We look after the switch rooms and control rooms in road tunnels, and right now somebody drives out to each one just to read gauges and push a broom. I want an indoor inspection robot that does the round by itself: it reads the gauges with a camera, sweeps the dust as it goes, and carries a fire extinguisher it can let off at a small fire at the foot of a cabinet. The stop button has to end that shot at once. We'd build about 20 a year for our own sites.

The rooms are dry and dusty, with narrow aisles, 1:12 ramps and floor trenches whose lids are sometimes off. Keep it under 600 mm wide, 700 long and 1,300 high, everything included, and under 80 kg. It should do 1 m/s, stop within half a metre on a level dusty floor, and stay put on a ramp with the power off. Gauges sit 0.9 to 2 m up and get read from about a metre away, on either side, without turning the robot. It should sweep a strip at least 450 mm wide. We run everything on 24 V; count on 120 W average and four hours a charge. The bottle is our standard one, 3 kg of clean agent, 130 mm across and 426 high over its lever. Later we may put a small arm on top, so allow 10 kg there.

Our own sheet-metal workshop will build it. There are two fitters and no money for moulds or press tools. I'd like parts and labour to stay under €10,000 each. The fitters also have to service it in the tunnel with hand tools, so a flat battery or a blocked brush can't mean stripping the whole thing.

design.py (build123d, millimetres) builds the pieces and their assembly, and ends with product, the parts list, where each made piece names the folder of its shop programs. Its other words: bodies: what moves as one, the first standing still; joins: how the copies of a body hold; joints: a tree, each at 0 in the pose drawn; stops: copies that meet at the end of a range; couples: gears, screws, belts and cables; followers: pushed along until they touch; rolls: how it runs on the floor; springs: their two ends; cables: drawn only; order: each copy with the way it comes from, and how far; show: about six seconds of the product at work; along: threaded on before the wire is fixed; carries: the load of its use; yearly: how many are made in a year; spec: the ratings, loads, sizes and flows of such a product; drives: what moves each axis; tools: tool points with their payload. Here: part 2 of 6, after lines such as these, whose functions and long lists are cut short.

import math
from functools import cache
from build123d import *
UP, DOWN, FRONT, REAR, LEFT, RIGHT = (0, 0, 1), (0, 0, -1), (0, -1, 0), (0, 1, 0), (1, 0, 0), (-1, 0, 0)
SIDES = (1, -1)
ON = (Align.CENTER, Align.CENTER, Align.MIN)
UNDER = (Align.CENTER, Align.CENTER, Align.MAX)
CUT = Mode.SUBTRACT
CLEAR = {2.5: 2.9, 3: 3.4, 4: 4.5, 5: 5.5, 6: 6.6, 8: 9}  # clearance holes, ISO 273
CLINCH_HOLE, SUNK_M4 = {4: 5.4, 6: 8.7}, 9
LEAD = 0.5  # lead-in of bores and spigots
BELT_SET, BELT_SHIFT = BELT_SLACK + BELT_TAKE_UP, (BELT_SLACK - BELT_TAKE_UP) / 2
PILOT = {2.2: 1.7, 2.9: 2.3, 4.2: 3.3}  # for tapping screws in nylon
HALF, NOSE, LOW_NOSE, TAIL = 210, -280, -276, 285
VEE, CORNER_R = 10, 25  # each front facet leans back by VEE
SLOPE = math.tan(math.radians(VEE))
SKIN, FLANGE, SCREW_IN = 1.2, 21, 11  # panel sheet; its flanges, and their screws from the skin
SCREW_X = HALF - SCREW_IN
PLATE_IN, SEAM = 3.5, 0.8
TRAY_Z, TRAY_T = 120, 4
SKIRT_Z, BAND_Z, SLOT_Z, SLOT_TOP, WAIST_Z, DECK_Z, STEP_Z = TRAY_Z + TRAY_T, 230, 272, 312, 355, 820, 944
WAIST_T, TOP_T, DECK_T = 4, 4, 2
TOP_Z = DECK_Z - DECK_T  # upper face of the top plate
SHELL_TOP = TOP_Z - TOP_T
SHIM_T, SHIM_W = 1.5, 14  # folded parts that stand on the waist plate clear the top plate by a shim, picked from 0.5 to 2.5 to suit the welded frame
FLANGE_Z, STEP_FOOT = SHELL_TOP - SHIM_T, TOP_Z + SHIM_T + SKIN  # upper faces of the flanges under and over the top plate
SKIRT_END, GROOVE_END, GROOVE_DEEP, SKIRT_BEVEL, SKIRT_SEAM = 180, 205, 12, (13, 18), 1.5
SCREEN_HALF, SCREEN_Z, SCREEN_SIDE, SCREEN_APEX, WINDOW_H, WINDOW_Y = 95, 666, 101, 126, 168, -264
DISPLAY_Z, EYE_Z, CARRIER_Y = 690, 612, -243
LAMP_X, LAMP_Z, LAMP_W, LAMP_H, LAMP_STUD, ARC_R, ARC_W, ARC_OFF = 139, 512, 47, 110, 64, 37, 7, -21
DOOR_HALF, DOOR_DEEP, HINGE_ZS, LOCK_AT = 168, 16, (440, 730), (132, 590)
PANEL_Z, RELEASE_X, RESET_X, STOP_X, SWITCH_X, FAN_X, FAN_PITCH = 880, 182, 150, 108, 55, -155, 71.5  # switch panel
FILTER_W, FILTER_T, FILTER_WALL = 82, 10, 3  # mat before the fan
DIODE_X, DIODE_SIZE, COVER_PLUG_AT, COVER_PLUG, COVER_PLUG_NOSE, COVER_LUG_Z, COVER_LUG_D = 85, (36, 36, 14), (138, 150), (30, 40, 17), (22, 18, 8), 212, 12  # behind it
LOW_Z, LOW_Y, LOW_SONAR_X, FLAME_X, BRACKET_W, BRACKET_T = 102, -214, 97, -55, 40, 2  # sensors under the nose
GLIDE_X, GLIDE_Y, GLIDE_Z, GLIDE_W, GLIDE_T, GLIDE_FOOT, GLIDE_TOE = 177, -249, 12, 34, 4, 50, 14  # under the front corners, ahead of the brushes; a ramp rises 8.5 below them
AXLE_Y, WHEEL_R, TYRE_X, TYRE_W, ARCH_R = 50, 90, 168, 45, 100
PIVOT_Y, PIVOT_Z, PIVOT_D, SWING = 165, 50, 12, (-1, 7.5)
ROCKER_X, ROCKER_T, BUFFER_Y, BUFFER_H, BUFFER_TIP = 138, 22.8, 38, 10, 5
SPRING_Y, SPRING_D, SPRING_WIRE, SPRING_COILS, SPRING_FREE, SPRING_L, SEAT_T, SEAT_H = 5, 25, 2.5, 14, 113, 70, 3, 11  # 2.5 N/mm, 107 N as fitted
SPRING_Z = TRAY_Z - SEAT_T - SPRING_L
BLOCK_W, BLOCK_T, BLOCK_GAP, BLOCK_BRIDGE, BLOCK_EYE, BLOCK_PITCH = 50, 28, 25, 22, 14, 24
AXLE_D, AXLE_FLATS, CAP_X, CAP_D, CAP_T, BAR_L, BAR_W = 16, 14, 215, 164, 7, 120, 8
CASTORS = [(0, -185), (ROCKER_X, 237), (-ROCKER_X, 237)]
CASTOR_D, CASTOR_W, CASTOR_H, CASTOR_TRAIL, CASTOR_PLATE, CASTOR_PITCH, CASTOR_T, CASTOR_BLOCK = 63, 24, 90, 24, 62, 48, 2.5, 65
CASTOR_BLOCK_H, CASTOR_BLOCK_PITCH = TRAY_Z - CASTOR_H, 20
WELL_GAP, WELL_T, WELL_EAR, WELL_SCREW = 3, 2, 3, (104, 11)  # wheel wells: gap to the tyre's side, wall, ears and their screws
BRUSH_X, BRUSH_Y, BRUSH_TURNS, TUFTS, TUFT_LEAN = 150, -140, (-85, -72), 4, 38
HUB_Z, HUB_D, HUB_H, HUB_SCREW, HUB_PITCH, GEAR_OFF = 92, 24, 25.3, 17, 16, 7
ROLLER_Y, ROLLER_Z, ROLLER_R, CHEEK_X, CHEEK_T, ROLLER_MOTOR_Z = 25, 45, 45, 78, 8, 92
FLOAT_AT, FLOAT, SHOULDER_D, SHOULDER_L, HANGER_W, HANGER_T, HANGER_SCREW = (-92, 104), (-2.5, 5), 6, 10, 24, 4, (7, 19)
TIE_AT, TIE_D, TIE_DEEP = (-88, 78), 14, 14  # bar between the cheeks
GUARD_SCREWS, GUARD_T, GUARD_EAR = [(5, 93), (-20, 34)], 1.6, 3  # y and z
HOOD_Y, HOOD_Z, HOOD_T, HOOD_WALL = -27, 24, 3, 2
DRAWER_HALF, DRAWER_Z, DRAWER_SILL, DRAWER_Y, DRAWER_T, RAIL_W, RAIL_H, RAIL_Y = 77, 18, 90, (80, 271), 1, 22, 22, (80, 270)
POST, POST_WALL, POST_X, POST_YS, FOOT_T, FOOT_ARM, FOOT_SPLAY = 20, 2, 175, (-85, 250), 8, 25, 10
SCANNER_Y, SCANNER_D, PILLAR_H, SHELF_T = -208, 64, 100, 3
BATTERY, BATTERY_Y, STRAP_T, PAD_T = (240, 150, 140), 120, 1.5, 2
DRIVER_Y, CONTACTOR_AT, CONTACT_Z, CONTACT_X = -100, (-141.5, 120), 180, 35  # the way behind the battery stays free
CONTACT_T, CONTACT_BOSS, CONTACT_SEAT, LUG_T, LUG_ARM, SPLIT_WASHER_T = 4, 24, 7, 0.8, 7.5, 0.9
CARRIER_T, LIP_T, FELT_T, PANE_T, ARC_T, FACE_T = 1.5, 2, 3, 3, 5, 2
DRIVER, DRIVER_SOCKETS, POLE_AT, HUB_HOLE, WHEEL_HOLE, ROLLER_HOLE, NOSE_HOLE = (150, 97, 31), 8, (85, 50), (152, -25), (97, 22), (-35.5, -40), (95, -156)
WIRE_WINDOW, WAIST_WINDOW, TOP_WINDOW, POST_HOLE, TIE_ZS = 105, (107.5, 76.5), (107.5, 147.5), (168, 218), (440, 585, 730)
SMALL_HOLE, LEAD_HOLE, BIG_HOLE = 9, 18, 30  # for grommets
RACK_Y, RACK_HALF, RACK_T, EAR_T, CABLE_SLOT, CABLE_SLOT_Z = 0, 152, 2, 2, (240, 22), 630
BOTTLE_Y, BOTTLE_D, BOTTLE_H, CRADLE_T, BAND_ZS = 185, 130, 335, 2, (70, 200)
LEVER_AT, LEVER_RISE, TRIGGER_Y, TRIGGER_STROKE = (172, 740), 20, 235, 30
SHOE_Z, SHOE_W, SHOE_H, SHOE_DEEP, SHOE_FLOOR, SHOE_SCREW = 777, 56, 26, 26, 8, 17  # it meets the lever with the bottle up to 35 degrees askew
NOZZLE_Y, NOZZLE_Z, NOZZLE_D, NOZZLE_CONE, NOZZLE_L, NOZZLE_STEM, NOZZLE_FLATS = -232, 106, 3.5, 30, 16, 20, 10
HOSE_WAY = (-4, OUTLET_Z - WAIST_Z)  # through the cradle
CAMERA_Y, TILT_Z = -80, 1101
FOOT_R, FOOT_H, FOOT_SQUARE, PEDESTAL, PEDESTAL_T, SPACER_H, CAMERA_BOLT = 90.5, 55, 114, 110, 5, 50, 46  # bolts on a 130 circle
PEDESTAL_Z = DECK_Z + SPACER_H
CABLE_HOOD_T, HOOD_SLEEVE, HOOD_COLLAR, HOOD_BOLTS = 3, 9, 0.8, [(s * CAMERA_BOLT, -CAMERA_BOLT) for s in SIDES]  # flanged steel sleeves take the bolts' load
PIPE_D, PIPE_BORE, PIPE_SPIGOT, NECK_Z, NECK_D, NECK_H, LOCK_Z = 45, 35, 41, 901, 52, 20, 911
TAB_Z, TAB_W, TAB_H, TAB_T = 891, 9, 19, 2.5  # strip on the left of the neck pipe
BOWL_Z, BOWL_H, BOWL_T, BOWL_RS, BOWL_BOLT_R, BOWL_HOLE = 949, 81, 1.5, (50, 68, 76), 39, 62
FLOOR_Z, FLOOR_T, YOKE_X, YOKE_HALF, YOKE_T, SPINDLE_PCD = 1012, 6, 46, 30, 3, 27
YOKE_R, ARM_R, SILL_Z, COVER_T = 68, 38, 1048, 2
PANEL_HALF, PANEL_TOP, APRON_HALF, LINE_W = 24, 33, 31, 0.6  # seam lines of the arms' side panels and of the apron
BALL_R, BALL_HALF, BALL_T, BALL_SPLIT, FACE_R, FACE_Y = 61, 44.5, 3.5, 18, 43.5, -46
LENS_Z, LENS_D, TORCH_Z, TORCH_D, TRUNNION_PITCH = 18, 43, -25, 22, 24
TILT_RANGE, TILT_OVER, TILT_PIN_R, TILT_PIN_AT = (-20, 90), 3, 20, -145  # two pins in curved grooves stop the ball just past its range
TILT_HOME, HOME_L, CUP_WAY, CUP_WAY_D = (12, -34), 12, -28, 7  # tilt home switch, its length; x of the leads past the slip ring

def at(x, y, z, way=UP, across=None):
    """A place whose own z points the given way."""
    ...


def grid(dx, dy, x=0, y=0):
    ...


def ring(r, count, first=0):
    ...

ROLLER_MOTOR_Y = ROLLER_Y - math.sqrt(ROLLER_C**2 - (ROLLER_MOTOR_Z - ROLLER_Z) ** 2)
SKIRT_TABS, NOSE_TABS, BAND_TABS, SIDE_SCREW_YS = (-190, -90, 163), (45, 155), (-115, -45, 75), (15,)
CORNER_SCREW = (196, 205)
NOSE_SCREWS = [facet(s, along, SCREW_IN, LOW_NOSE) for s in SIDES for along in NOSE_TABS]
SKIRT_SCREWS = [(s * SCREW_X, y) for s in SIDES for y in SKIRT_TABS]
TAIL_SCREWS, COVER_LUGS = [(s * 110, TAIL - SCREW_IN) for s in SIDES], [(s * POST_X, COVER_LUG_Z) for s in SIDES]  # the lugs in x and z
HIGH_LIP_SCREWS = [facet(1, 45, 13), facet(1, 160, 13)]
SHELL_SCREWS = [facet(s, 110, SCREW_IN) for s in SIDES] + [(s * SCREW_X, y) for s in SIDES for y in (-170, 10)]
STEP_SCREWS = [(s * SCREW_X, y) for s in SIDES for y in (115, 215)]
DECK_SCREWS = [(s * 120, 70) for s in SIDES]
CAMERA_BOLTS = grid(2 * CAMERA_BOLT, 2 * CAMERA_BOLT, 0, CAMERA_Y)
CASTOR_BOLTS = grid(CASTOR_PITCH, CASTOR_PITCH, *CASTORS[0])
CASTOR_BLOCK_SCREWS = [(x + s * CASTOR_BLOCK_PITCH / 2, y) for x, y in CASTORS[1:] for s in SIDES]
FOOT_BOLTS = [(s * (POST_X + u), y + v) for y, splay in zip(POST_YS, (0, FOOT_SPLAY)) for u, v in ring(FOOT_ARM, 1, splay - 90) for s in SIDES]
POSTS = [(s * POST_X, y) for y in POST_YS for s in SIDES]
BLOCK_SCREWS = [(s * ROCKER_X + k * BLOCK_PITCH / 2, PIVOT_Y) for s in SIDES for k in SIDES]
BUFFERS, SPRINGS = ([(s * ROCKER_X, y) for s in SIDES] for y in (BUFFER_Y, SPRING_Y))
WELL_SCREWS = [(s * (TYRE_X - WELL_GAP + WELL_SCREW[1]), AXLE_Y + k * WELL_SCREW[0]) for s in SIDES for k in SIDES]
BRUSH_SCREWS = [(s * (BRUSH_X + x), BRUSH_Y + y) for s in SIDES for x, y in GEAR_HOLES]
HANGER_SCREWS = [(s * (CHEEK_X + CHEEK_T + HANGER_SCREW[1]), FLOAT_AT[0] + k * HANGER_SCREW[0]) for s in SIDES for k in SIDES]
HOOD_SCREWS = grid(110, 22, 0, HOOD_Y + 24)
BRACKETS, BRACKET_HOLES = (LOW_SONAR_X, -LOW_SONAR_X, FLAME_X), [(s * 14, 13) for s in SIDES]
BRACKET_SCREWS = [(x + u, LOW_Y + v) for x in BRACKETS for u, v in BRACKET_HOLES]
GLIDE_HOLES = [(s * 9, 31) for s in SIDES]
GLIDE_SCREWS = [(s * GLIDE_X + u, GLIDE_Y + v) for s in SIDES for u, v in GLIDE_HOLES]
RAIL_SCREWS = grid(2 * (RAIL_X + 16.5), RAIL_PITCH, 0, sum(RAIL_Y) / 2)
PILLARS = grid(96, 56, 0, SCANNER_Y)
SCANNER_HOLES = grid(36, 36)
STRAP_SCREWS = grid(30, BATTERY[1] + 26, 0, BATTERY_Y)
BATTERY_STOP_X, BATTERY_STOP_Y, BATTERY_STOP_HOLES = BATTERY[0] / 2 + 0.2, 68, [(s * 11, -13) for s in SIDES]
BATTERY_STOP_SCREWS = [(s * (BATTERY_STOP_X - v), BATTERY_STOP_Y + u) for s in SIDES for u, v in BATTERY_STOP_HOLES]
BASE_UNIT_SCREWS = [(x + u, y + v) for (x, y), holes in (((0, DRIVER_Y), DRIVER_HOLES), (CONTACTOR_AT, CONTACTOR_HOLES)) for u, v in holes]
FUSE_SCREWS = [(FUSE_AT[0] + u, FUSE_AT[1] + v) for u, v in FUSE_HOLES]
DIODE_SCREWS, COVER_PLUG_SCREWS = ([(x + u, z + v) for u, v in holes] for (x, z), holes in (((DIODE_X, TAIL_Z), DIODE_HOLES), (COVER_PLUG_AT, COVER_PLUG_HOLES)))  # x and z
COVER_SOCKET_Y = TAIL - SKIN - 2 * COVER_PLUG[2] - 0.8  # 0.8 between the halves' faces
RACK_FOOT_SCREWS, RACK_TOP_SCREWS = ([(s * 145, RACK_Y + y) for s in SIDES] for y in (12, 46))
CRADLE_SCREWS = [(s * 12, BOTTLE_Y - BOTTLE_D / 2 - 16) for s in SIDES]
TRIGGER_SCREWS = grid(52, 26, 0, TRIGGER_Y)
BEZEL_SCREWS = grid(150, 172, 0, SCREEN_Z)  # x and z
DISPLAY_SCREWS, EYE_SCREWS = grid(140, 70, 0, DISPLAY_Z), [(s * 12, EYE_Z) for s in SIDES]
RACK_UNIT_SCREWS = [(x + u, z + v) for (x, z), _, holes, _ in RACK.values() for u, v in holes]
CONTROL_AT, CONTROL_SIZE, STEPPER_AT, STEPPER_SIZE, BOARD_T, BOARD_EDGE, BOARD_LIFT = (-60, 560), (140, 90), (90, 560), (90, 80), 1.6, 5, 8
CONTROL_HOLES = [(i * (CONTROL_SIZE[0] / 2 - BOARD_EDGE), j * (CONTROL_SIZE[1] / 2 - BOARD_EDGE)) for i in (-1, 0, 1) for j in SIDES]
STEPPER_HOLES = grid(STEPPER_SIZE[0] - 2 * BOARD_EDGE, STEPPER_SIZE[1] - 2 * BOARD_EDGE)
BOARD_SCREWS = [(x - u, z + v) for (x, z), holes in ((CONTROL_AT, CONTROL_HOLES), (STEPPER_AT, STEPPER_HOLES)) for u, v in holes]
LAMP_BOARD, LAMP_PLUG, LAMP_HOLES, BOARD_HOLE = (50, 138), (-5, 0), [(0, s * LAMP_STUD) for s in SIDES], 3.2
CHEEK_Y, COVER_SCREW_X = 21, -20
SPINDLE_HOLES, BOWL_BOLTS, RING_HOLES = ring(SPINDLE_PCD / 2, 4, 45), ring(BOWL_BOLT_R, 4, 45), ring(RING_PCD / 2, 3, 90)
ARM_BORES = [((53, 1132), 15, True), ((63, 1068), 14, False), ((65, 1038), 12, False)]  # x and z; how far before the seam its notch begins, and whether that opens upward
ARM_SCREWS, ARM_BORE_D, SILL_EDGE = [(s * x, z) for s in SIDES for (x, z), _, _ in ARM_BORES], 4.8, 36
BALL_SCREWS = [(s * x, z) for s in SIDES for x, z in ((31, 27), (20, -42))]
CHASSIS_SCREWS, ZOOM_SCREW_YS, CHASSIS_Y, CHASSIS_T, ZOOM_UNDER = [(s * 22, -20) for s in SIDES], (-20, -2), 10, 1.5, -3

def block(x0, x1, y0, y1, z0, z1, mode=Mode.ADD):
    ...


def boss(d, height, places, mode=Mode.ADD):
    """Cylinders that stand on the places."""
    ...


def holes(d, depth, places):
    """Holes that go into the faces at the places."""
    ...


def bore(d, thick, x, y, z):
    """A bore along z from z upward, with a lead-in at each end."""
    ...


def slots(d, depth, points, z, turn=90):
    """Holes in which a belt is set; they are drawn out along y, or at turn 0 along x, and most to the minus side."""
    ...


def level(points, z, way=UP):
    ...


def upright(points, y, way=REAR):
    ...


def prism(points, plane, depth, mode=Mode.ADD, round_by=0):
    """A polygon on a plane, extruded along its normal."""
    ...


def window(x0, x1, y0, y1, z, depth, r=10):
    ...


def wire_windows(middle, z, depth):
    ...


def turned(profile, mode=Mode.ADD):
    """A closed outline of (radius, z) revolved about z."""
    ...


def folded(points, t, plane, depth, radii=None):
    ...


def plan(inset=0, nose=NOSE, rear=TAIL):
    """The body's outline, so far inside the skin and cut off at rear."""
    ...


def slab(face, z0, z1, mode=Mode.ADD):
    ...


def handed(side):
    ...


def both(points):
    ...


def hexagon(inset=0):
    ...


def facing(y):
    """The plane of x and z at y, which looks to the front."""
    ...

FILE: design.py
def make_filter_frame():
    """Outside the fan, on the housing's face at z = 0. The mat is drawn out upward, along y."""
    half, high = FILTER_W / 2, FILTER_WALL + FILTER_T + 2
    with BuildPart() as frame:
        Box(FILTER_W + 2 * FILTER_WALL, FILTER_W + 2 * FILTER_WALL, high, align=ON)
        fillet(frame.edges().filter_by(Axis.Z), 4)
        block(-half, half, -half, half + FILTER_WALL, FILTER_WALL, FILTER_WALL + FILTER_T, CUT)
        with Locations((0, 0, high)), GridLocations(half + 1.5, half + 1.5, 2, 2):
            Box(half - 1.5, half - 1.5, 2, align=UNDER, mode=CUT)
        holes(76, FILTER_WALL, [(0, 0, FILTER_WALL)])
        with Locations(*level(grid(FAN_PITCH, FAN_PITCH), FILTER_WALL)):
            CounterSinkHole(CLEAR[4] / 2, SUNK_M4 / 2, FILTER_WALL, 90)
    return frame.part


def make_filter_mat():
    with BuildPart() as mat:
        Box(FILTER_W, FILTER_W, FILTER_T, align=ON)
    return mat.part


def make_screen_bezel():
    floor, low, high = WINDOW_Y + 8, SCREEN_Z - SCREEN_APEX, SCREEN_Z + SCREEN_APEX
    with BuildPart() as bezel:
        prism(hexagon(), facing(floor), 30)
        slab(plan(), low, high, CUT)  # the rim lies on the shell
        prism(hexagon(3.5), facing(floor), 30)
        slab(plan(-2), low, high, Mode.INTERSECT)
        block(6 - SCREEN_HALF, SCREEN_HALF - 6, NOSE - 5, WINDOW_Y + 3, SCREEN_Z - WINDOW_H / 2, SCREEN_Z + WINDOW_H / 2, CUT)
        block(-78, 78, NOSE, floor, DISPLAY_Z - 44, DISPLAY_Z + 44, CUT)  # round the 7 inch display's active area, 154 x 86
        holes(16, 8, upright([(0, EYE_Z)], floor))
        boss(9, CARRIER_Y - floor, upright(BEZEL_SCREWS, floor))
        holes(PILOT[2.9], 11, upright(BEZEL_SCREWS, CARRIER_Y))
    return bezel.part


def make_screen_window():
    with BuildPart() as pane:
        Box(2 * SCREEN_HALF - 14, WINDOW_H - 2, PANE_T, align=ON)
        fillet(pane.edges().filter_by(Axis.Z), 1)
    return pane.part


def make_display_carrier():
    x, t = SCREEN_HALF + 7, CARRIER_T
    tip = NOSE + x * SLOPE + SKIN / math.cos(math.radians(VEE))  # its flanges bear on the shell
    with BuildPart() as carrier:
        folded([(x, tip), (x, CARRIER_Y + t), (-x, CARRIER_Y + t), (-x, tip)], t, Plane.XY.offset(SCREEN_Z - 96), 192)
        holes(CLEAR[3], t, upright(BEZEL_SCREWS + DISPLAY_SCREWS + EYE_SCREWS, CARRIER_Y + t))
        holes(40, t, upright([(0, DISPLAY_Z)], CARRIER_Y + t))
        holes(12, t, upright([(0, EYE_Z)], CARRIER_Y + t))
    return carrier.part


def light_arc(grow=0):
    with BuildSketch() as arc:
        with Locations((ARC_OFF, 0)):
            Circle(ARC_R + ARC_W / 2 + grow)
            Circle(ARC_R - ARC_W / 2 - grow, mode=CUT)
        with Locations((ARC_OFF - grow, 0)):
            Rectangle(LAMP_H, LAMP_H, align=(Align.MIN, Align.CENTER), mode=Mode.INTERSECT)
    return arc.sketch


def make_lamp_insert():
    with BuildPart() as insert:
        with BuildSketch(Plane.XY.offset(-SKIN)):
            SlotOverall(LAMP_H - 0.5, LAMP_W - 0.5, rotation=90)
        extrude(amount=SKIN + 0.4)
        with BuildSketch(Plane.XY.offset(-SKIN)):
            RectangleRounded(LAMP_W + 9, 2 * LAMP_STUD + 12, 8)
        extrude(amount=-3.5)
        boss(9, 3, level(LAMP_HOLES, -SKIN - 3.5, DOWN))
        holes(5, 8, level(LAMP_HOLES, -SKIN))
        extrude(light_arc(0.1), amount=6, both=True, mode=CUT)
    return insert.part


def make_light_arc():
    with BuildPart() as arc:
        extrude(light_arc(), amount=ARC_T)
    return arc.part


def make_wheel_cap():
    with BuildPart() as cap:
        Cylinder(CAP_D / 2, CAP_T, align=ON)
        chamfer(cap.edges().group_by(Axis.Z)[-1], 3)
        turned([(20, 0), (CAP_D / 2 - 6, 0), (CAP_D / 2 - 6, CAP_T - 3), (20, CAP_T - 3)], CUT)
        block(-BAR_L / 2 - 3, BAR_L / 2 + 3, -BAR_W / 2 - 3, BAR_W / 2 + 3, 0, CAP_T - 1)
        block(-BAR_L / 2 - 0.2, BAR_L / 2 + 0.2, -BAR_W / 2 - 0.2, BAR_W / 2 + 0.2, CAP_T - 3, CAP_T, CUT)
        holes(6.4, 2, level(both([(10, 0)]), CAP_T - 3))
        holes(CLEAR[3], CAP_T, level(both([(10, 0)]), CAP_T))
        holes(7.6, CAP_T, level([(0, 0)], CAP_T))
    return cap.part


# ---------------------------------------------------------------- camera, outside (x and y about the pan axis)

def dome(inset):
    with BuildSketch(Plane.XZ) as half:
        with BuildLine():
            ThreePointArc((FOOT_R - inset, 0), (80 - inset, 31 - inset / 2), (FOOT_SQUARE / 2 - 2, FOOT_H + 1.5 - 1.3 * inset))
            Polyline((FOOT_SQUARE / 2 - 2, FOOT_H + 1.5 - 1.3 * inset), (0, FOOT_H + 1.5 - 1.3 * inset), (0, 0), (FOOT_R - inset, 0))
        make_face()
    return half.sketch


def make_foot_cover(side=1):
    grille = [(3.4 + 4 * i, 42 - 4 * j) for j, count in enumerate((6, 6, 6, 6, 6, 5, 4, 3, 2, 1)) for i in range(count)]
    with BuildPart() as cover:
        revolve(dome(0), Axis.Z)
        revolve(dome(3), Axis.Z, mode=CUT)
        Box(FOOT_SQUARE, FOOT_SQUARE, 3 * FOOT_H, mode=CUT)
        block(-FOOT_R, 0.4, -FOOT_R, FOOT_R, 0, 2 * FOOT_H, CUT)
        holes(2.5, 45, upright(grille, -FOOT_R - 1, FRONT))
        block(CAMERA_BOLT - 9, CAMERA_BOLT + 9, -CAMERA_BOLT - 9, CAMERA_BOLT + 9, SPACER_H - 3, SPACER_H)  # caught on the spacers, under the pedestal
        block(CAMERA_BOLT, FOOT_SQUARE / 2 + 4, -14, 14, SPACER_H - 3, SPACER_H)
        block(FOOT_SQUARE / 2, FOOT_SQUARE / 2 + 2, -14, 14, SPACER_H - 3, SPACER_H + 2)
        holes(12.6, 3, level([(CAMERA_BOLT, s * CAMERA_BOLT) for s in SIDES], SPACER_H))
        handed(side)
    return cover.part


def make_pedestal():
    with BuildPart() as plate:
        Box(PEDESTAL, PEDESTAL, PEDESTAL_T, align=ON)
        fillet(plate.edges().filter_by(Axis.Z), 8)
        holes(CLEAR[6], PEDESTAL_T, level(grid(2 * CAMERA_BOLT, 2 * CAMERA_BOLT), PEDESTAL_T))
        holes(PIPE_SPIGOT + 0.3, PEDESTAL_T, level([(0, 0)], PEDESTAL_T))
    return plate.part


def make_cable_hood():
    span, rise, t = CAMERA_BOLT - 9, 9, CABLE_HOOD_T
    with BuildPart() as hood:
        with BuildSketch(facing(-CAMERA_BOLT + 8)):
            with BuildLine():
                ThreePointArc((-span, t), (0, rise + t), (span, t))
                Polyline((span, t), (PEDESTAL / 2, t), (PEDESTAL / 2, 0), (span - 1, 0))
                ThreePointArc((span - 1, 0), (0, rise), (1 - span, 0))
                Polyline((1 - span, 0), (-PEDESTAL / 2, 0), (-PEDESTAL / 2, t), (-span, t))
            make_face()
        extrude(amount=PEDESTAL / 2 - CAMERA_BOLT + 8)
        fillet([e for e in hood.edges().filter_by(Axis.Z) if e.center().Y < -CAMERA_BOLT], 8)
        holes(HOOD_SLEEVE + 0.3, t, level(HOOD_BOLTS, t))
    return hood.part


def lock_places(r, z):
    return [at(x, y, z, (x, y, 0), UP) for x, y in ring(r, 3, -90)]


PIPE_H = NECK_Z + NECK_H - PEDESTAL_Z
PIPE_OUTSIDE = [(PIPE_SPIGOT / 2 - 0.5, 0), (PIPE_SPIGOT / 2, 0.5), (PIPE_SPIGOT / 2, PEDESTAL_T), (PIPE_D / 2, PEDESTAL_T), (PIPE_D / 2, PIPE_H - 1), (PIPE_D / 2 - 1, PIPE_H)]
PIPE_TAPS, PIPE_TAB = lock_places(PIPE_D / 2, LOCK_Z - PEDESTAL_Z), at(PIPE_D / 2, 0, TAB_Z - PEDESTAL_Z, LEFT, UP)


def make_neck_pipe():
    with BuildPart() as pipe:
        turned([(PIPE_BORE / 2, 0), *PIPE_OUTSIDE, (PIPE_BORE / 2, PIPE_H)])
        holes(4, 7, PIPE_TAPS)
        holes(3, 7, [PIPE_TAB])
    return pipe.part


def make_neck_tab():
    """On the pipe, whose axis runs along x."""
    with BuildPart() as tab:
        block(-TAB_H / 2, TAB_H / 2, -TAB_W / 2, TAB_W / 2, -1, TAB_T)
        fillet(tab.edges().filter_by(Axis.Z), 2)
        boss(PIPE_D, TAB_H, [at(-TAB_H / 2, 0, -PIPE_D / 2, LEFT)], CUT)
        holes(CLEAR[3], TAB_T + 1, [(0, 0, TAB_T)])
    return tab.part


def make_neck():
    top, pad = BOWL_Z - NECK_Z, NECK_D / 2 + 2
    with BuildPart() as neck:
        with BuildSketch(Plane.XZ):
            with BuildLine():
                ThreePointArc((NECK_D / 2, NECK_H + 1), (38.5, 34), (BOWL_RS[0] - 1, top))
                Polyline((BOWL_RS[0] - 1, top), (BOWL_HOLE / 2 + 0.5, top), (BOWL_HOLE / 2 + 0.5, top - 11), (PIPE_BORE / 2, NECK_H + 2), (PIPE_BORE / 2, NECK_H),
                         (PIPE_D / 2 + 0.15, NECK_H), (PIPE_D / 2 + 0.15, 0.6), (PIPE_D / 2 + 0.75, 0), (NECK_D / 2, 0), (NECK_D / 2, NECK_H + 1))
            make_face()
        revolve(axis=Axis.Z)
        with Locations(*lock_places(pad, NECK_H / 2)):
            Box(NECK_H, 12, 4, align=UNDER)
        holes(CLEAR[4], 7, lock_places(pad, LOCK_Z - NECK_Z))
        holes(CLEAR[4], top, level(BOWL_BOLTS, top))
        holes(8, top - 6, level(BOWL_BOLTS, top - 6))
    return neck.part


def bowl_section():
    """Half section of the cup: a flat floor, a small heel and one long arc."""
    with BuildSketch(Plane.XZ) as section:
        with BuildLine():
            ThreePointArc((BOWL_RS[0], 0), (BOWL_RS[1], 35), (BOWL_RS[2], BOWL_H))
            Polyline((BOWL_RS[2], BOWL_H), (0, BOWL_H), (0, 0), (BOWL_RS[0], 0))
        make_face()
        fillet(section.vertices().group_by(Axis.Y)[0].sort_by(Axis.X)[-1], 6)
    return section.sketch


@cache
def bowl_shell():
    with BuildPart() as shell:
        revolve(bowl_section(), Axis.Z)
        offset(amount=-BOWL_T, openings=shell.faces().sort_by(Axis.Z)[-1])
    return shell.part


def make_camera_cup():
    with BuildPart() as cup:
        add(bowl_shell())
        holes(BOWL_HOLE, BOWL_T, level([(0, 0)], BOWL_T))
        holes(CLEAR[4], BOWL_T, level(BOWL_BOLTS, BOWL_T))
    return cup.part


def make_cup_rim():
    """Narrows the cup's mouth round the yoke; it is no seal."""
    inner, seat = YOKE_R + 2.8, BOWL_RS[2] - BOWL_T - 0.35
    with BuildPart() as rim:
        turned([(inner, -5), (seat - 0.3, -5), (seat, -4), (seat, 0), (BOWL_RS[2] + 0.4, 0), (BOWL_RS[2] + 0.4, 1.5), (BOWL_RS[2] - 0.4, 2), (inner, 2)])
    return rim.part


@cache
def yoke_body(inset):
    """The yoke's outside, or the room within it; z is 0 on the tilt axis."""
    r, arm, low, rim, sill = YOKE_R - inset, ARM_R - inset, FLOOR_Z - 2 - TILT_Z - inset, BOWL_Z + BOWL_H + 2 - TILT_Z, SILL_Z - TILT_Z - inset
    with BuildPart() as body:
        with BuildSketch(Plane.XZ):
            with BuildLine():
                Polyline((r - 18, arm + 2), (0, arm + 2), (0, low), (r + 2, low), (r + 2, rim), (r, rim + 22), (r, 4))
                ThreePointArc((r, 4), (r - 4.4, 28 - inset / 2), (r - 18, arm + 2))
            make_face()
        revolve(axis=Axis.Z)
        with BuildSketch(Plane.YZ):
            with BuildLine():
                Polyline((0, low), (r + 4, low), (r + 4, rim - 4 - inset), (arm + 14, sill + 8))
                ThreePointArc((arm + 14, sill + 8), (arm + 3.4, sill + 22 + inset / 2), (arm, -12))
                Line((arm, -12), (arm, 0))
                RadiusArc((arm, 0), (0, arm), -arm)
                Line((0, arm), (0, low))
            make_face()
            mirror(about=Plane.YZ)
        extrude(amount=YOKE_R + 5, both=True, mode=Mode.INTERSECT)
        with BuildSketch(Plane.XZ), Locations((0, sill + 60)):  # the gap between the arms
            RectangleRounded(2 * (BALL_HALF + 1 + inset), 120, 12 + inset)
        extrude(amount=YOKE_R + 5, both=True, mode=CUT)
    return body.part


def make_yoke_cover(side=-1):
    """side -1 is the front half, which carries the screw heads."""
    way, floor = (0, side, 0), FLOOR_Z + FLOOR_T / 2 - TILT_Z
    screws = [(x, z - TILT_Z) for x, z in ARM_SCREWS]
    with BuildPart() as room:
        add(yoke_body(COVER_T))
        boss(7.4, YOKE_R if side < 0 else 10, upright(screws, 0, way), CUT)
        boss(9.4, YOKE_R, upright([(COVER_SCREW_X, floor)], side * YOKE_HALF, way), CUT)
    with BuildPart() as lines:
        with BuildSketch(Plane.YZ), Locations((0, PANEL_TOP - 100)):
            SlotOverall(200, 2 * PANEL_HALF, rotation=90)
            SlotOverall(200 - 2 * LINE_W, 2 * (PANEL_HALF - LINE_W), rotation=90, mode=CUT)
        extrude(amount=YOKE_R + 5, both=True)
        block(-BALL_HALF - 4, BALL_HALF + 4, -80, 80, -200, 50, CUT)
        for s in SIDES:
            block(s * APRON_HALF, s * (APRON_HALF + LINE_W), side * (ARM_R + 10), side * 80, -100, SILL_Z + 5 - TILT_Z)
        add(yoke_body(LINE_W), mode=CUT)
    with BuildPart() as cover:
        add(yoke_body(0))
        add([room.part, lines.part], mode=CUT)
        block(-80, 80, 0, -side * 80, -100, 50, CUT)
        with BuildSketch(Plane.YZ):  # room for the cheeks
            Circle(YOKE_HALF - 3.7)
            Rectangle(2 * YOKE_HALF - 7.4, -floor - 12, align=(Align.CENTER, Align.MAX))
        extrude(amount=YOKE_X + YOKE_T + 0.3, both=True, mode=CUT)
        with BuildSketch(Plane.YZ):  # and for the ball; the sill ends in an upright edge 1.5 high
            Circle(BALL_R + 3.5)
            Rectangle(2 * SILL_EDGE, BALL_R, align=(Align.CENTER, Align.MAX))
        extrude(amount=BALL_HALF - 12, both=True, mode=CUT)
        holes(CLEAR[3], 5, upright([(COVER_SCREW_X, floor)], side * (YOKE_HALF + 4), way))
        boss(6.2, YOKE_R, upright([(COVER_SCREW_X, floor)], side * (YOKE_HALF + 4), way), CUT)
        if side < 0:
            holes(2.5, 3, upright(screws, -3, way))
            boss(ARM_BORE_D, YOKE_R, upright(screws, -3, way), CUT)
            for (x, z), start, upward in ARM_BORES:  # each counterbore runs out in a notch, whose rim is 1 thick or more
                for s in SIDES:
                    with BuildSketch(Plane((s * x, -start - ARM_R / 2, z - TILT_Z), x_dir=REAR, z_dir=UP if upward else (s, 0, 0))):
                        SlotOverall(ARM_R, ARM_BORE_D)
                    extrude(amount=ARM_BORE_D + 1, mode=CUT)
        else:
            boss(PILOT[2.2], 8, upright(screws, 0, way), CUT)
    return cover.part


@cache
def ball_body():
    """The whole hollow ball with its bosses, about the tilt axis."""
    with BuildPart() as room:
        Sphere(BALL_R - BALL_T)
        block(4 - BALL_HALF, BALL_HALF - 4, FACE_Y + 5.5, BALL_R, -BALL_R, BALL_R, Mode.INTERSECT)
        boss(9, 2 * BALL_R, upright(BALL_SCREWS, -BALL_R), CUT)
        boss(8, BALL_R + CHASSIS_Y, upright(CHASSIS_SCREWS, -BALL_R), CUT)
    with BuildPart() as grooves:
        with Locations((0, -2, BALL_R - 10)), GridLocations(6, 0, 10, 1):
            Box(3.4, 48, 24)
        Sphere(BALL_R - 2, mode=CUT)
    with BuildPart() as ball:
        Sphere(BALL_R)
        block(-BALL_HALF, BALL_HALF, FACE_Y, BALL_R, -BALL_R, BALL_R, Mode.INTERSECT)
        boss(2 * FACE_R, 8, upright([(0, 0)], FACE_Y))
        add([room.part, grooves.part], mode=CUT)
    return ball.part


def make_ball_front():
    with BuildPart() as front:
        add(ball_body())
        block(-BALL_R, BALL_R, BALL_SPLIT, BALL_R, -BALL_R, BALL_R, CUT)
        holes(2 * FACE_R - 3, 2.5, upright([(0, 0)], FACE_Y, FRONT))
        for z, d in ((LENS_Z, LENS_D), (TORCH_Z, TORCH_D)):  # a collar round each window, with a seat for its glass
            boss(d, 3, upright([(0, z)], FACE_Y))
            holes(d - 3.6, 2.5, upright([(0, z)], FACE_Y, FRONT))
            holes(d - 7, 8, upright([(0, z)], FACE_Y, FRONT))
        holes(PILOT[2.9], 10, upright(BALL_SCREWS, BALL_SPLIT) + upright(CHASSIS_SCREWS, CHASSIS_Y))
        for s in SIDES:
            holes(14.2, 5, [at(s * BALL_HALF, 0, 0, (s, 0, 0))])
            with Locations(*[at(s * BALL_HALF, 0, k * TRUNNION_PITCH / 2, (s, 0, 0)) for k in SIDES]):
                CounterSinkHole(CLEAR[3] / 2, 3.36, 5, 90)
        with BuildSketch(Plane.YZ.offset(BALL_HALF - 2), Plane.YZ.offset(-BALL_HALF)):
            with BuildLine(mode=Mode.PRIVATE) as way:
                CenterArc((0, 0), TILT_PIN_R, TILT_PIN_AT + TILT_RANGE[0] - TILT_OVER, TILT_RANGE[1] - TILT_RANGE[0] + 2 * TILT_OVER)
            SlotArc(way.edge(), 3.8)
        extrude(amount=2, mode=CUT)
        holes(6.1, 2, [at(-BALL_HALF, *TILT_HOME, RIGHT)])  # home magnet
    return front.part


def make_ball_cap():
    with BuildPart() as cap:
        add(ball_body())
        block(-BALL_R, BALL_R, -BALL_R, BALL_SPLIT, -BALL_R, BALL_R, CUT)
        holes(3.2, 4, upright(BALL_SCREWS, BALL_SPLIT + 4))
        boss(6, BALL_R, upright(BALL_SCREWS, BALL_SPLIT + 4), CUT)
    return cap.part


def make_face_plate():
    with BuildPart() as plate:
        Cylinder(FACE_R - 1.7, FACE_T, align=ON)
        for z, d in ((LENS_Z, LENS_D), (TORCH_Z, TORCH_D)):
            holes(d + 0.4, FACE_T, level([(0, z)], FACE_T))
    return plate.part


# ---------------------------------------------------------------- base and frame

TRAY_TAPS = BUFFERS + SPRINGS + WELL_SCREWS + HANGER_SCREWS + BRACKET_SCREWS + GLIDE_SCREWS + RAIL_SCREWS + PILLARS + STRAP_SCREWS + BATTERY_STOP_SCREWS  # all M4
TRAY_WAYS = both([HUB_HOLE, WHEEL_HOLE, NOSE_HOLE]) + [ROLLER_HOLE]  # leads of hub motors, light bars, low sensors and roller motor
WAIST_TAPS = RACK_FOOT_SCREWS + CRADLE_SCREWS + both([CORNER_SCREW])
TOP_TAPS = STEP_SCREWS + DECK_SCREWS + RACK_TOP_SCREWS + CRADLE_SCREWS


def make_tray():
    x, top = HALF - 3, SKIRT_Z
    notch = [(x, AXLE_Y - 95), (TYRE_X - WELL_GAP, AXLE_Y - 95), (TYRE_X - WELL_GAP, AXLE_Y + 95), (x, AXLE_Y + 95)]
    half = [(x - 12, LOW_NOSE + 3 + (x - 12) * SLOPE), (x, -223), *notch, (x, SKIRT_END - 2), (x - GROOVE_DEEP, SKIRT_END - 2), (x - GROOVE_DEEP, GROOVE_END + 3), (x, GROOVE_END + 3), (x, TAIL - 3)]
    with BuildPart() as tray:
        prism([(0, LOW_NOSE + 3)] + half + [(-u, v) for u, v in half[::-1]], Plane.XY.offset(TRAY_Z), TRAY_T, round_by=3)
        holes(4, TRAY_T, level(TRAY_TAPS, top))
        holes(CLEAR[4], TRAY_T, level(NOSE_SCREWS + SKIRT_SCREWS + TAIL_SCREWS + BASE_UNIT_SCREWS + HOOD_SCREWS, top))
        holes(CLEAR[3], TRAY_T, level(BRUSH_SCREWS, top))
        holes(CLEAR[6], TRAY_T, level(BLOCK_SCREWS + CASTOR_BLOCK_SCREWS + CASTOR_BOLTS, top))
        holes(CLEAR[8], TRAY_T, level(FOOT_BOLTS, top))
        holes(12.3, TRAY_T, level(both([(BRUSH_X, BRUSH_Y)]), top))
        holes(LEAD_HOLE, TRAY_T, level(TRAY_WAYS, top))
        with BuildSketch(Plane.XY.offset(top)), Locations((0, NOZZLE_Y)):  # its flats keep the nozzle pointing ahead
            Circle(6.15)
            Rectangle(NOZZLE_FLATS + 0.2, 20, mode=Mode.INTERSECT)
        extrude(amount=-TRAY_T, mode=CUT)
    return tray.part


def make_wheel_well():
    """It closes the tray's notch against dust. About the axle: y is up, z runs outward from the notch's edge."""
    r, floor, deep, (x, z) = ARCH_R + 1, SKIRT_Z - WHEEL_R, HALF - SKIN - 0.5 - TYRE_X + WELL_GAP, WELL_SCREW
    with BuildPart() as well:
        boss(2 * (r + WELL_T), deep + WELL_T, [(0, 0, -WELL_T)])
        block(-x - 7, x + 7, floor, floor + WELL_EAR, z - 7, z + 7)
        holes(2 * r, deep, [(0, 0, deep)])
        block(-2 * r, 2 * r, -2 * r, floor, -WELL_T, deep, CUT)
        holes(CLEAR[4], WELL_EAR, upright(both([WELL_SCREW]), floor + WELL_EAR))
    return well.part


def make_sensor_bracket():
    """Under the tray, which lies at z = 0; its face is y = 0."""
    z = LOW_Z - TRAY_Z
    with BuildPart() as bracket:
        folded([(22, 0), (0, 0), (0, z - 13)], BRACKET_T, Plane.YZ.offset(-BRACKET_W / 2), BRACKET_W)
        chamfer(bracket.edges().filter_by(Axis.Y).group_by(Axis.Z)[0], 12)
        holes(18.2, BRACKET_T, upright([(0, z)], BRACKET_T))
        holes(CLEAR[4], BRACKET_T, level(BRACKET_HOLES, 0))
    return bracket.part


def make_glide():
    """Under the tray, which lies at z = 0; the front of its leg is y = 0. The body leans on it when it is pushed toward a front corner."""
    low = GLIDE_Z + GLIDE_T - TRAY_Z
    with BuildPart() as glide:
        folded([(GLIDE_FOOT, 0), (0, 0), (0, low), (-GLIDE_TOE, low)], GLIDE_T, Plane.YZ.offset(-GLIDE_W / 2), GLIDE_W)
        holes(CLEAR[4], GLIDE_T, level(GLIDE_HOLES, 0))
    return glide.part


def make_plug_bracket():
    """On the tray, under the screws of the left rear castor's block; it carries the rear cover's socket."""
    (x, y), z = CASTORS[1], COVER_PLUG_AT[1] + COVER_PLUG[1] / 2 + 2
    with BuildPart() as bracket:
        folded([(y - 9, SKIRT_Z), (COVER_SOCKET_Y, SKIRT_Z), (COVER_SOCKET_Y, z)], BRACKET_T, Plane.YZ.offset(x - 17), 34)
        holes(CLEAR[6], BRACKET_T, level(CASTOR_BLOCK_SCREWS[:2], SKIRT_Z + BRACKET_T))
        holes(CLEAR[3], BRACKET_T, upright(COVER_PLUG_SCREWS, COVER_SOCKET_Y))
    return bracket.part


COVER_LUG_L, COVER_LUG_DEEP = TAIL - SKIN - POST_YS[1] - POST / 2, 12
COVER_LUG_TAP = level([(0, 0)], COVER_LUG_L)


def make_cover_lug():
    with BuildPart() as lug:
        Cylinder(COVER_LUG_D / 2, COVER_LUG_L, align=ON)
        holes(4, COVER_LUG_DEEP, COVER_LUG_TAP)
    return lug.part


POST_L, POST_R, FOOT_TAP = SHELL_TOP - SKIRT_Z - FOOT_T, 3, level([(FOOT_ARM, 0)], FOOT_T)


SIDE_RAIL_L = POST_YS[1] - POST_YS[0] - POST  # between the posts; it backs skirt, band panel and louvre


def make_post(length=POST_L):
    with BuildPart() as post:
        with BuildSketch():
            RectangleRounded(POST, POST, POST_R)
            RectangleRounded(POST - 2 * POST_WALL, POST - 2 * POST_WALL, POST_R - POST_WALL, mode=CUT)
        extrude(amount=length)
    return post.part


def make_side_rail():
    return make_post(SIDE_RAIL_L)


def make_post_foot():
    with BuildPart() as foot:
        prism([(-13, -13), (FOOT_ARM + 12, -13), (FOOT_ARM + 12, 13), (-13, 13)], Plane.XY, FOOT_T, round_by=3)
        holes(8, FOOT_T, FOOT_TAP)
        holes(10, FOOT_T, level([(0, 0)], FOOT_T))  # vents the post
    return foot.part


def make_waist_plate():
    low = WAIST_Z - WAIST_T
    with BuildPart() as plate:
        slab(plan(PLATE_IN, rear=TAIL - PLATE_IN), low, WAIST_Z)
        window(-140, 140, -205, -45, low, WAIST_T)
        wire_windows(WAIST_WINDOW, low, WAIST_T)
        holes(BIG_HOLE, WAIST_T, level([POST_HOLE], WAIST_Z))
        for s in SIDES:
            for y in BAND_TABS:
                window(s * (HALF - FLANGE - 2), s * (HALF + 5), y - 17, y + 17, low, WAIST_T, 2)
        for x, y in POSTS:
            window(x - POST / 2 - 0.2, x + POST / 2 + 0.2, y - POST / 2 - 0.2, y + POST / 2 + 0.2, low, WAIST_T, 2)
        holes(CLEAR[4], WAIST_T, level(both(HIGH_LIP_SCREWS + [(SCREW_X, y) for y in SIDE_SCREW_YS]) + FUSE_SCREWS, WAIST_Z))
        holes(4, WAIST_T, level(WAIST_TAPS, WAIST_Z))
    return plate.part

def make_top_plate():
    with BuildPart() as plate:
        slab(plan(PLATE_IN, rear=TAIL - DOOR_DEEP - 3), SHELL_TOP, TOP_Z)
        window(-170, 170, -232, -140, SHELL_TOP, TOP_T)  # the way to display and lamps
        window(-125, 125, 8, 50, SHELL_TOP, TOP_T)
        for s in SIDES:
            window(s * 72, s * 150, -128, -36, SHELL_TOP, TOP_T)
        wire_windows(TOP_WINDOW, SHELL_TOP, TOP_T)
        holes(BIG_HOLE, TOP_T, level([(0, CAMERA_Y), POST_HOLE], TOP_Z))
        holes(16, TOP_T, level([(0, TRIGGER_Y)], TOP_Z))
        holes(CLEAR[4], TOP_T, level(TRIGGER_SCREWS, TOP_Z))
        holes(CLINCH_HOLE[6], TOP_T, level(CAMERA_BOLTS, TOP_Z))
        holes(4, TOP_T, level(TOP_TAPS, TOP_Z))
        with Locations(*level(SHELL_SCREWS, TOP_Z)):
            CounterSinkHole(CLEAR[4] / 2, SUNK_M4 / 2, TOP_T, 90)
    return plate.part


def make_shim():
    """It slides in along +x, round a screw that is already started."""
    with BuildPart() as shim:
        with BuildSketch():
            RectangleRounded(SHIM_W, SHIM_W, 1)
            with Locations((SHIM_W / 2, 0)):
                SlotCenterToCenter(SHIM_W, CLEAR[4], mode=CUT)
        extrude(amount=SHIM_T)
    return shim.part


def make_castor_block():
    with BuildPart() as spacer:
        Box(CASTOR_BLOCK, CASTOR_BLOCK, CASTOR_BLOCK_H, align=ON)
        holes(CLEAR[6], CASTOR_BLOCK_H, level(grid(CASTOR_PITCH, CASTOR_PITCH), CASTOR_BLOCK_H))
    return spacer.part


REAR_BLOCK_TAPS, REAR_BLOCK_DEEP = level(grid(CASTOR_PITCH, CASTOR_PITCH), 0, DOWN) + level(both([(CASTOR_BLOCK_PITCH / 2, 0)]), CASTOR_BLOCK_H), 17


def make_rear_castor_block():
    with BuildPart() as spacer:
        Box(CASTOR_BLOCK, CASTOR_BLOCK, CASTOR_BLOCK_H, align=ON)
        holes(6, REAR_BLOCK_DEEP, REAR_BLOCK_TAPS)
    return spacer.part


def swung(reach, across, angle):
    """How far across a lever a point lies that is so far along it, and comes to stand at across when the lever has turned by the angle."""
    return (across - reach * math.sin(math.radians(angle))) / math.cos(math.radians(angle))


# The rocker about its pivot: x runs to the rear, y up, z across
ROCKER_AXLE, ROCKER_SEAT = (AXLE_Y - PIVOT_Y, WHEEL_R - PIVOT_Z), (SPRING_Y - PIVOT_Y, SPRING_Z - SEAT_T - PIVOT_Z)
BUSH_D, ROCKER_NOSE_T, HORN_T, HORN_YS = 14, 12, 12, (30, 60)
ROCKER_TAPS = [at(*ROCKER_SEAT, 0, REAR)]


def make_rocker():
    """The land over the axle meets the buffer; the horn behind the pivot meets the block when the wheel hangs."""
    (ax, ay), (sx, sy), slot = ROCKER_AXLE, ROCKER_SEAT, AXLE_FLATS / 2 + 0.05
    land = swung(BUFFER_Y - BUFFER_TIP - PIVOT_Y, TRAY_Z - BUFFER_H - PIVOT_Z, SWING[0])
    root, tip = ((swung(-y, BLOCK_T / 2, SWING[1]), y) for y in HORN_YS)
    under = [(sx - 15, sy - ROCKER_NOSE_T), (ax - slot - 6, sy - ROCKER_NOSE_T), (ax - slot, ay - 20), (ax - slot, ay + AXLE_D / 2), (ax + slot, ay + AXLE_D / 2), (ax + slot, ay - 20), (ax + 24, ay - 20), (-12, -15), (10, -15)]
    horn = [(tip[0] + HORN_T, tip[1] - 15), (tip[0] + HORN_T, tip[1]), tip, root]
    over = [(-16, root[1]), (ax + 18, land), (ax - 22, land), (ax - 26, sy), (sx - 15, sy)]
    with BuildPart() as rocker:
        prism(under + horn + over, Plane.XY.offset(-ROCKER_T / 2), ROCKER_T, round_by=4.2)
        bore(BUSH_D, ROCKER_T, 0, 0, -ROCKER_T / 2)
        holes(4, ROCKER_NOSE_T, ROCKER_TAPS)
    return rocker.part


def make_spring():
    return make_tube(SPRING_D, SPRING_D - 2 * SPRING_WIRE, SPRING_L)


def make_spring_seat():
    r = SPRING_D / 2 - SPRING_WIRE - 0.3
    with BuildPart() as seat:
        turned([(0, 0), (SPRING_D / 2, 0), (SPRING_D / 2, SEAT_T), (r, SEAT_T), (r, SEAT_T + 3), (r - 2, SEAT_H), (0, SEAT_H)])
        holes(CLEAR[4], SEAT_H, [(0, 0, SEAT_H)])
        holes(9, SEAT_H - SEAT_T, [(0, 0, SEAT_H)])
    return seat.part


BLOCK_H, BLOCK_DEEP, BLOCK_BORE = TRAY_Z - PIVOT_Z + BLOCK_EYE, 17, PIVOT_D + 0.03  # the m6 pin slides in
BLOCK_PIVOT, BLOCK_TAPS = at(BLOCK_W / 2, PIVOT_Z - TRAY_Z, 0, LEFT), [at(s * BLOCK_PITCH / 2, 0, 0, REAR) for s in SIDES]
BLOCK_SET = at((BLOCK_W + BLOCK_GAP) / 4, -BLOCK_H, 0, FRONT)


def make_pivot_block():
    """A fork that holds the pin on both sides of the rocker. x runs outward, z along the robot; the top face is y = 0."""
    half = [(BLOCK_W / 2, 0), (BLOCK_W / 2, -BLOCK_H), (BLOCK_GAP / 2, -BLOCK_H), (BLOCK_GAP / 2, -BLOCK_BRIDGE)]
    with BuildPart() as pivot:
        prism(half + [(-x, y) for x, y in half[::-1]], Plane.XY.offset(-BLOCK_T / 2), BLOCK_T)
        fillet(pivot.edges().filter_by(Axis.Z).group_by(Axis.Y)[1], 5.2)
        chamfer(pivot.edges().filter_by(Axis.Z).group_by(Axis.Y)[0], 1)
        with Locations(BLOCK_PIVOT):
            CounterSinkHole(BLOCK_BORE / 2, BLOCK_BORE / 2 + LEAD, BLOCK_W, 90)
        holes(4, BLOCK_EYE, [BLOCK_SET])
        holes(6, BLOCK_DEEP, BLOCK_TAPS)
    return pivot.part


def make_scanner_shelf():
    with BuildPart() as shelf:
        Box(112, 72, SHELF_T, align=ON)
        fillet(shelf.edges().filter_by(Axis.Z), 8)
        holes(CLEAR[4], SHELF_T, level([(x, y - SCANNER_Y) for x, y in PILLARS], SHELF_T))
        holes(CLEAR[3], SHELF_T, level(SCANNER_HOLES, SHELF_T))
        holes(16, SHELF_T, level([(0, 0)], SHELF_T))
    return shelf.part


def make_battery_strap():
    """One at each end. The battery slides under the front one's flared lip; each squeezes the pads by 0.3."""
    y, z, foot, lip = BATTERY[1] / 2 + 0.2, BATTERY[2] + 2 * PAD_T - 0.3, 22, 20
    with BuildPart() as strap:
        folded([(-y - foot, 0), (-y, 0), (-y, z), (lip - y, z), (lip + 9 - y, z + 4)], STRAP_T, Plane.YZ.offset(-28), 56)
        holes(CLEAR[4], STRAP_T, level([(u, v - BATTERY_Y) for u, v in STRAP_SCREWS if v < BATTERY_Y], STRAP_T))
    return strap.part


def make_battery_stop():
    with BuildPart() as stop:
        folded([(-22, 0), (0, 0), (0, 20)], STRAP_T, Plane.YZ.offset(-18), 36)
        holes(CLEAR[4], STRAP_T, level(BATTERY_STOP_HOLES, STRAP_T))
    return stop.part


def make_battery_pad():
    with BuildPart() as pad:
        Box(56, BATTERY[1] - 10, PAD_T, align=ON)
    return pad.part


def make_contact_block():
    """On the rear skirt, whose face is z = 0."""
    with BuildPart() as holder:
        Box(2 * CONTACT_X + 56, 36, 9, align=ON)
        fillet(holder.edges().filter_by(Axis.Z), 5)
        for s in SIDES:
            block(s * CONTACT_X - 22.2, s * CONTACT_X + 22.2, -13.2, 13.2, CONTACT_SEAT, 9, CUT)
        boss(CONTACT_BOSS, 5, level(both([(CONTACT_X, 0)]), 0, DOWN))
        holes(CONTACT_BOSS - 4, 14, level(both([(CONTACT_X, 0)]), 9))  # room for lug and nut, which clamp only metal
        holes(PILOT[4.2], 9, level([(0, s * 9) for s in SIDES], 9))
    return holder.part


def make_contact_plate():
    with BuildPart() as plate:
        Box(44, 26, CONTACT_T, align=ON)
        fillet(plate.edges().filter_by(Axis.Z), 3)
        with Locations((0, 0, CONTACT_T)):
            CounterSinkHole(CLEAR[4] / 2, SUNK_M4 / 2, CONTACT_T, 90)
    return plate.part


def make_electronics_plate():
    with BuildPart() as plate:
        folded([(RACK_Y + 55, FLANGE_Z), (RACK_Y - RACK_T, FLANGE_Z), (RACK_Y - RACK_T, WAIST_Z), (RACK_Y + 20, WAIST_Z)], RACK_T, Plane.YZ.offset(-RACK_HALF), 2 * RACK_HALF)
        holes(CLEAR[4], RACK_T, level(RACK_TOP_SCREWS, FLANGE_Z) + level(RACK_FOOT_SCREWS, WAIST_Z + RACK_T))
        holes(CLINCH_HOLE[4], RACK_T, upright(RACK_UNIT_SCREWS, RACK_Y))
        holes(4.2, RACK_T, upright(BOARD_SCREWS, RACK_Y))
        with BuildSketch(facing(RACK_Y)), Locations((0, CABLE_SLOT_Z)):
            SlotOverall(*CABLE_SLOT)
        extrude(amount=RACK_T, mode=CUT)
    return plate.part


def make_board(size, screws):
    with BuildPart() as board:
        Box(*size, BOARD_T, align=ON)
        holes(BOARD_HOLE, BOARD_T, level(screws, BOARD_T))
    return board.part


def make_control_board():
    return make_board(CONTROL_SIZE, CONTROL_HOLES)


def make_pan_tilt_board():
    return make_board(STEPPER_SIZE, STEPPER_HOLES)


def make_lamp_board():
    return make_board(LAMP_BOARD, LAMP_HOLES)


def cradle_line(out):
    """The cradle in plan about the bottle's axis, so far outside the bottle: a web and two wings."""
    r, wing = BOTTLE_D / 2 + out, 44
    x = r * math.tan(math.radians(22.5))
    tip = (x + wing * math.sqrt(0.5), -r + wing * math.sqrt(0.5))
    return [(-tip[0], tip[1]), (-x, -r), (x, -r), tip]


def make_bottle_cradle():
    """A channel from waist plate to top plate, with a tab at each end."""
    y, high, neck = -BOTTLE_D / 2 - CRADLE_T, FLANGE_Z - WAIST_Z, 2 * CRADLE_T + 1
    with BuildPart() as cradle:
        folded(cradle_line(CRADLE_T), CRADLE_T, Plane.XY.offset(neck), high - 2 * neck)
        folded([(y - 22, 0), (y + CRADLE_T, 0), (y + CRADLE_T, high), (y - 22, high)], CRADLE_T, Plane.YZ.offset(-22), 44)
        for z in (CRADLE_T, high):
            holes(CLEAR[4], CRADLE_T, level([(u, v - BOTTLE_Y) for u, v in CRADLE_SCREWS], z))
        holes(BIG_HOLE, CRADLE_T, upright([HOSE_WAY], y + CRADLE_T))
    return cradle.part


def make_trigger_shoe():
    """A bar across the valve lever, on the end of the rod; its round edge is z = 0."""
    y = SHOE_DEEP / 2
    with BuildPart() as shoe:
        with BuildSketch(Plane.YZ):
            with BuildLine():
                Polyline((4.8, 2.4), (y, 12), (y, SHOE_H), (-y, SHOE_H), (-y, 12), (-4.8, 2.4))
                ThreePointArc((-4.8, 2.4), (0, 0), (4.8, 2.4))
            make_face()
        extrude(amount=SHOE_W / 2, both=True)
        bore(12.3, SHOE_H - SHOE_FLOOR, 0, 0, SHOE_FLOOR)
        holes(PILOT[4.2], SHOE_DEEP, upright([(0, SHOE_SCREW)], y))  # the screw is a cross pin, and bites in both walls
    return shoe.part


# ---------------------------------------------------------------- sweeper

HUB_OUTSIDE = [(HUB_D / 2 - 0.6, 0), (HUB_D / 2, 0.6), (HUB_D / 2, HUB_H - 0.6), (HUB_D / 2 - 0.6, HUB_H)]
HUB_BORE, HUB_SET, HUB_TAPS, HUB_DEEP = 6.02, at(HUB_D / 2, 0, HUB_SCREW, LEFT), level([(0, s * HUB_PITCH / 2) for s in SIDES], 0, DOWN), 10


def make_brush_hub():
    """It can be set 4 lower on the shaft's flat as the tufts wear."""
    with BuildPart() as hub:
        turned([(HUB_BORE / 2, 0), *HUB_OUTSIDE, (HUB_BORE / 2 + LEAD, HUB_H), (HUB_BORE / 2, HUB_H - LEAD)])
        holes(4, HUB_D / 2, [HUB_SET])
        holes(3, HUB_DEEP, HUB_TAPS)
    return hub.part


def make_felt_ring():
    return make_tube(20, 12.3, FELT_T)


def make_brush_core():
    with BuildPart() as core:
        turned([(14, 73), (26, 73), (41, 84), (34, HUB_Z + 5), (HUB_D / 2 + 0.8, HUB_Z + 5), (HUB_D / 2 + 0.2, HUB_Z + 4), (HUB_D / 2 + 0.2, HUB_Z), (0, HUB_Z), (0, HUB_Z - 4), (14, HUB_Z - 4)])
        holes(CLEAR[3], 4, level(ring(HUB_PITCH / 2, 2, 90), HUB_Z))
        for k in range(TUFTS):
            with Locations(Rot(0, 0, 360 * k / TUFTS) * tuft_place() * Pos(0, 0, -FERRULE[2])):
                Box(FERRULE[0] + 0.3, FERRULE[1] + 0.3, 2 * FERRULE[2], align=ON, mode=CUT)
    return core.part


CHEEK_SEAT, CHEEK_PILOT, CHEEK_LOW, CHEEK_STEP_Z, ROLLER_MOTOR_PITCH = 22.02, 20.5, 19, 65, 29  # the seat takes a 608 bearing with retaining compound
CHEEK_HOLES = [(ROLLER_MOTOR_Y, ROLLER_MOTOR_Z + s * ROLLER_MOTOR_PITCH / 2) for s in SIDES]


def make_roller_cheek():
    """x runs along the robot, y up. Its nose and its tail meet the tray at the ends of the float; its rear end laps the drawer's wall."""
    (y, z), front, rear = FLOAT_AT, HOOD_Y - HOOD_T - 2, DRAWER_Y[0]
    tail, nose = ([(y + reach, z + swung(reach, TRAY_Z - z, angle)) for reach in reaches] for reaches, angle in (((rear - 4 - y, 120), FLOAT[1]), ((-14, -28), FLOAT[0])))
    under = [(nose[1][0], z - 6), (y - 10, CHEEK_STEP_Z), (front, CHEEK_STEP_Z), (front, CHEEK_LOW), (rear + 8, CHEEK_LOW), (rear + 8, 72), (rear - 4, 82)]
    with BuildPart() as cheek:
        prism(under + tail + nose, Plane.XY.offset(-CHEEK_T / 2), CHEEK_T, round_by=5.5)
        bore(CHEEK_SEAT, CHEEK_T, ROLLER_Y, ROLLER_Z, -CHEEK_T / 2)
        bore(CHEEK_PILOT, CHEEK_T, ROLLER_MOTOR_Y + BELT_SHIFT, ROLLER_MOTOR_Z, -CHEEK_T / 2)
        slots(CLEAR[4], CHEEK_T, CHEEK_HOLES, CHEEK_T / 2, turn=0)
        for d, points in ((3, GUARD_SCREWS), (5, [FLOAT_AT]), (CLEAR[6], [TIE_AT])):
            holes(d, CHEEK_T, level(points, CHEEK_T / 2))
    return cheek.part


TIE_TAPS = [at(0, 0, s * CHEEK_X, (0, 0, s)) for s in SIDES]


def make_tie_bar():
    with BuildPart() as bar:
        Cylinder(TIE_D / 2, 2 * CHEEK_X)
        holes(6, TIE_DEEP, TIE_TAPS)
    return bar.part
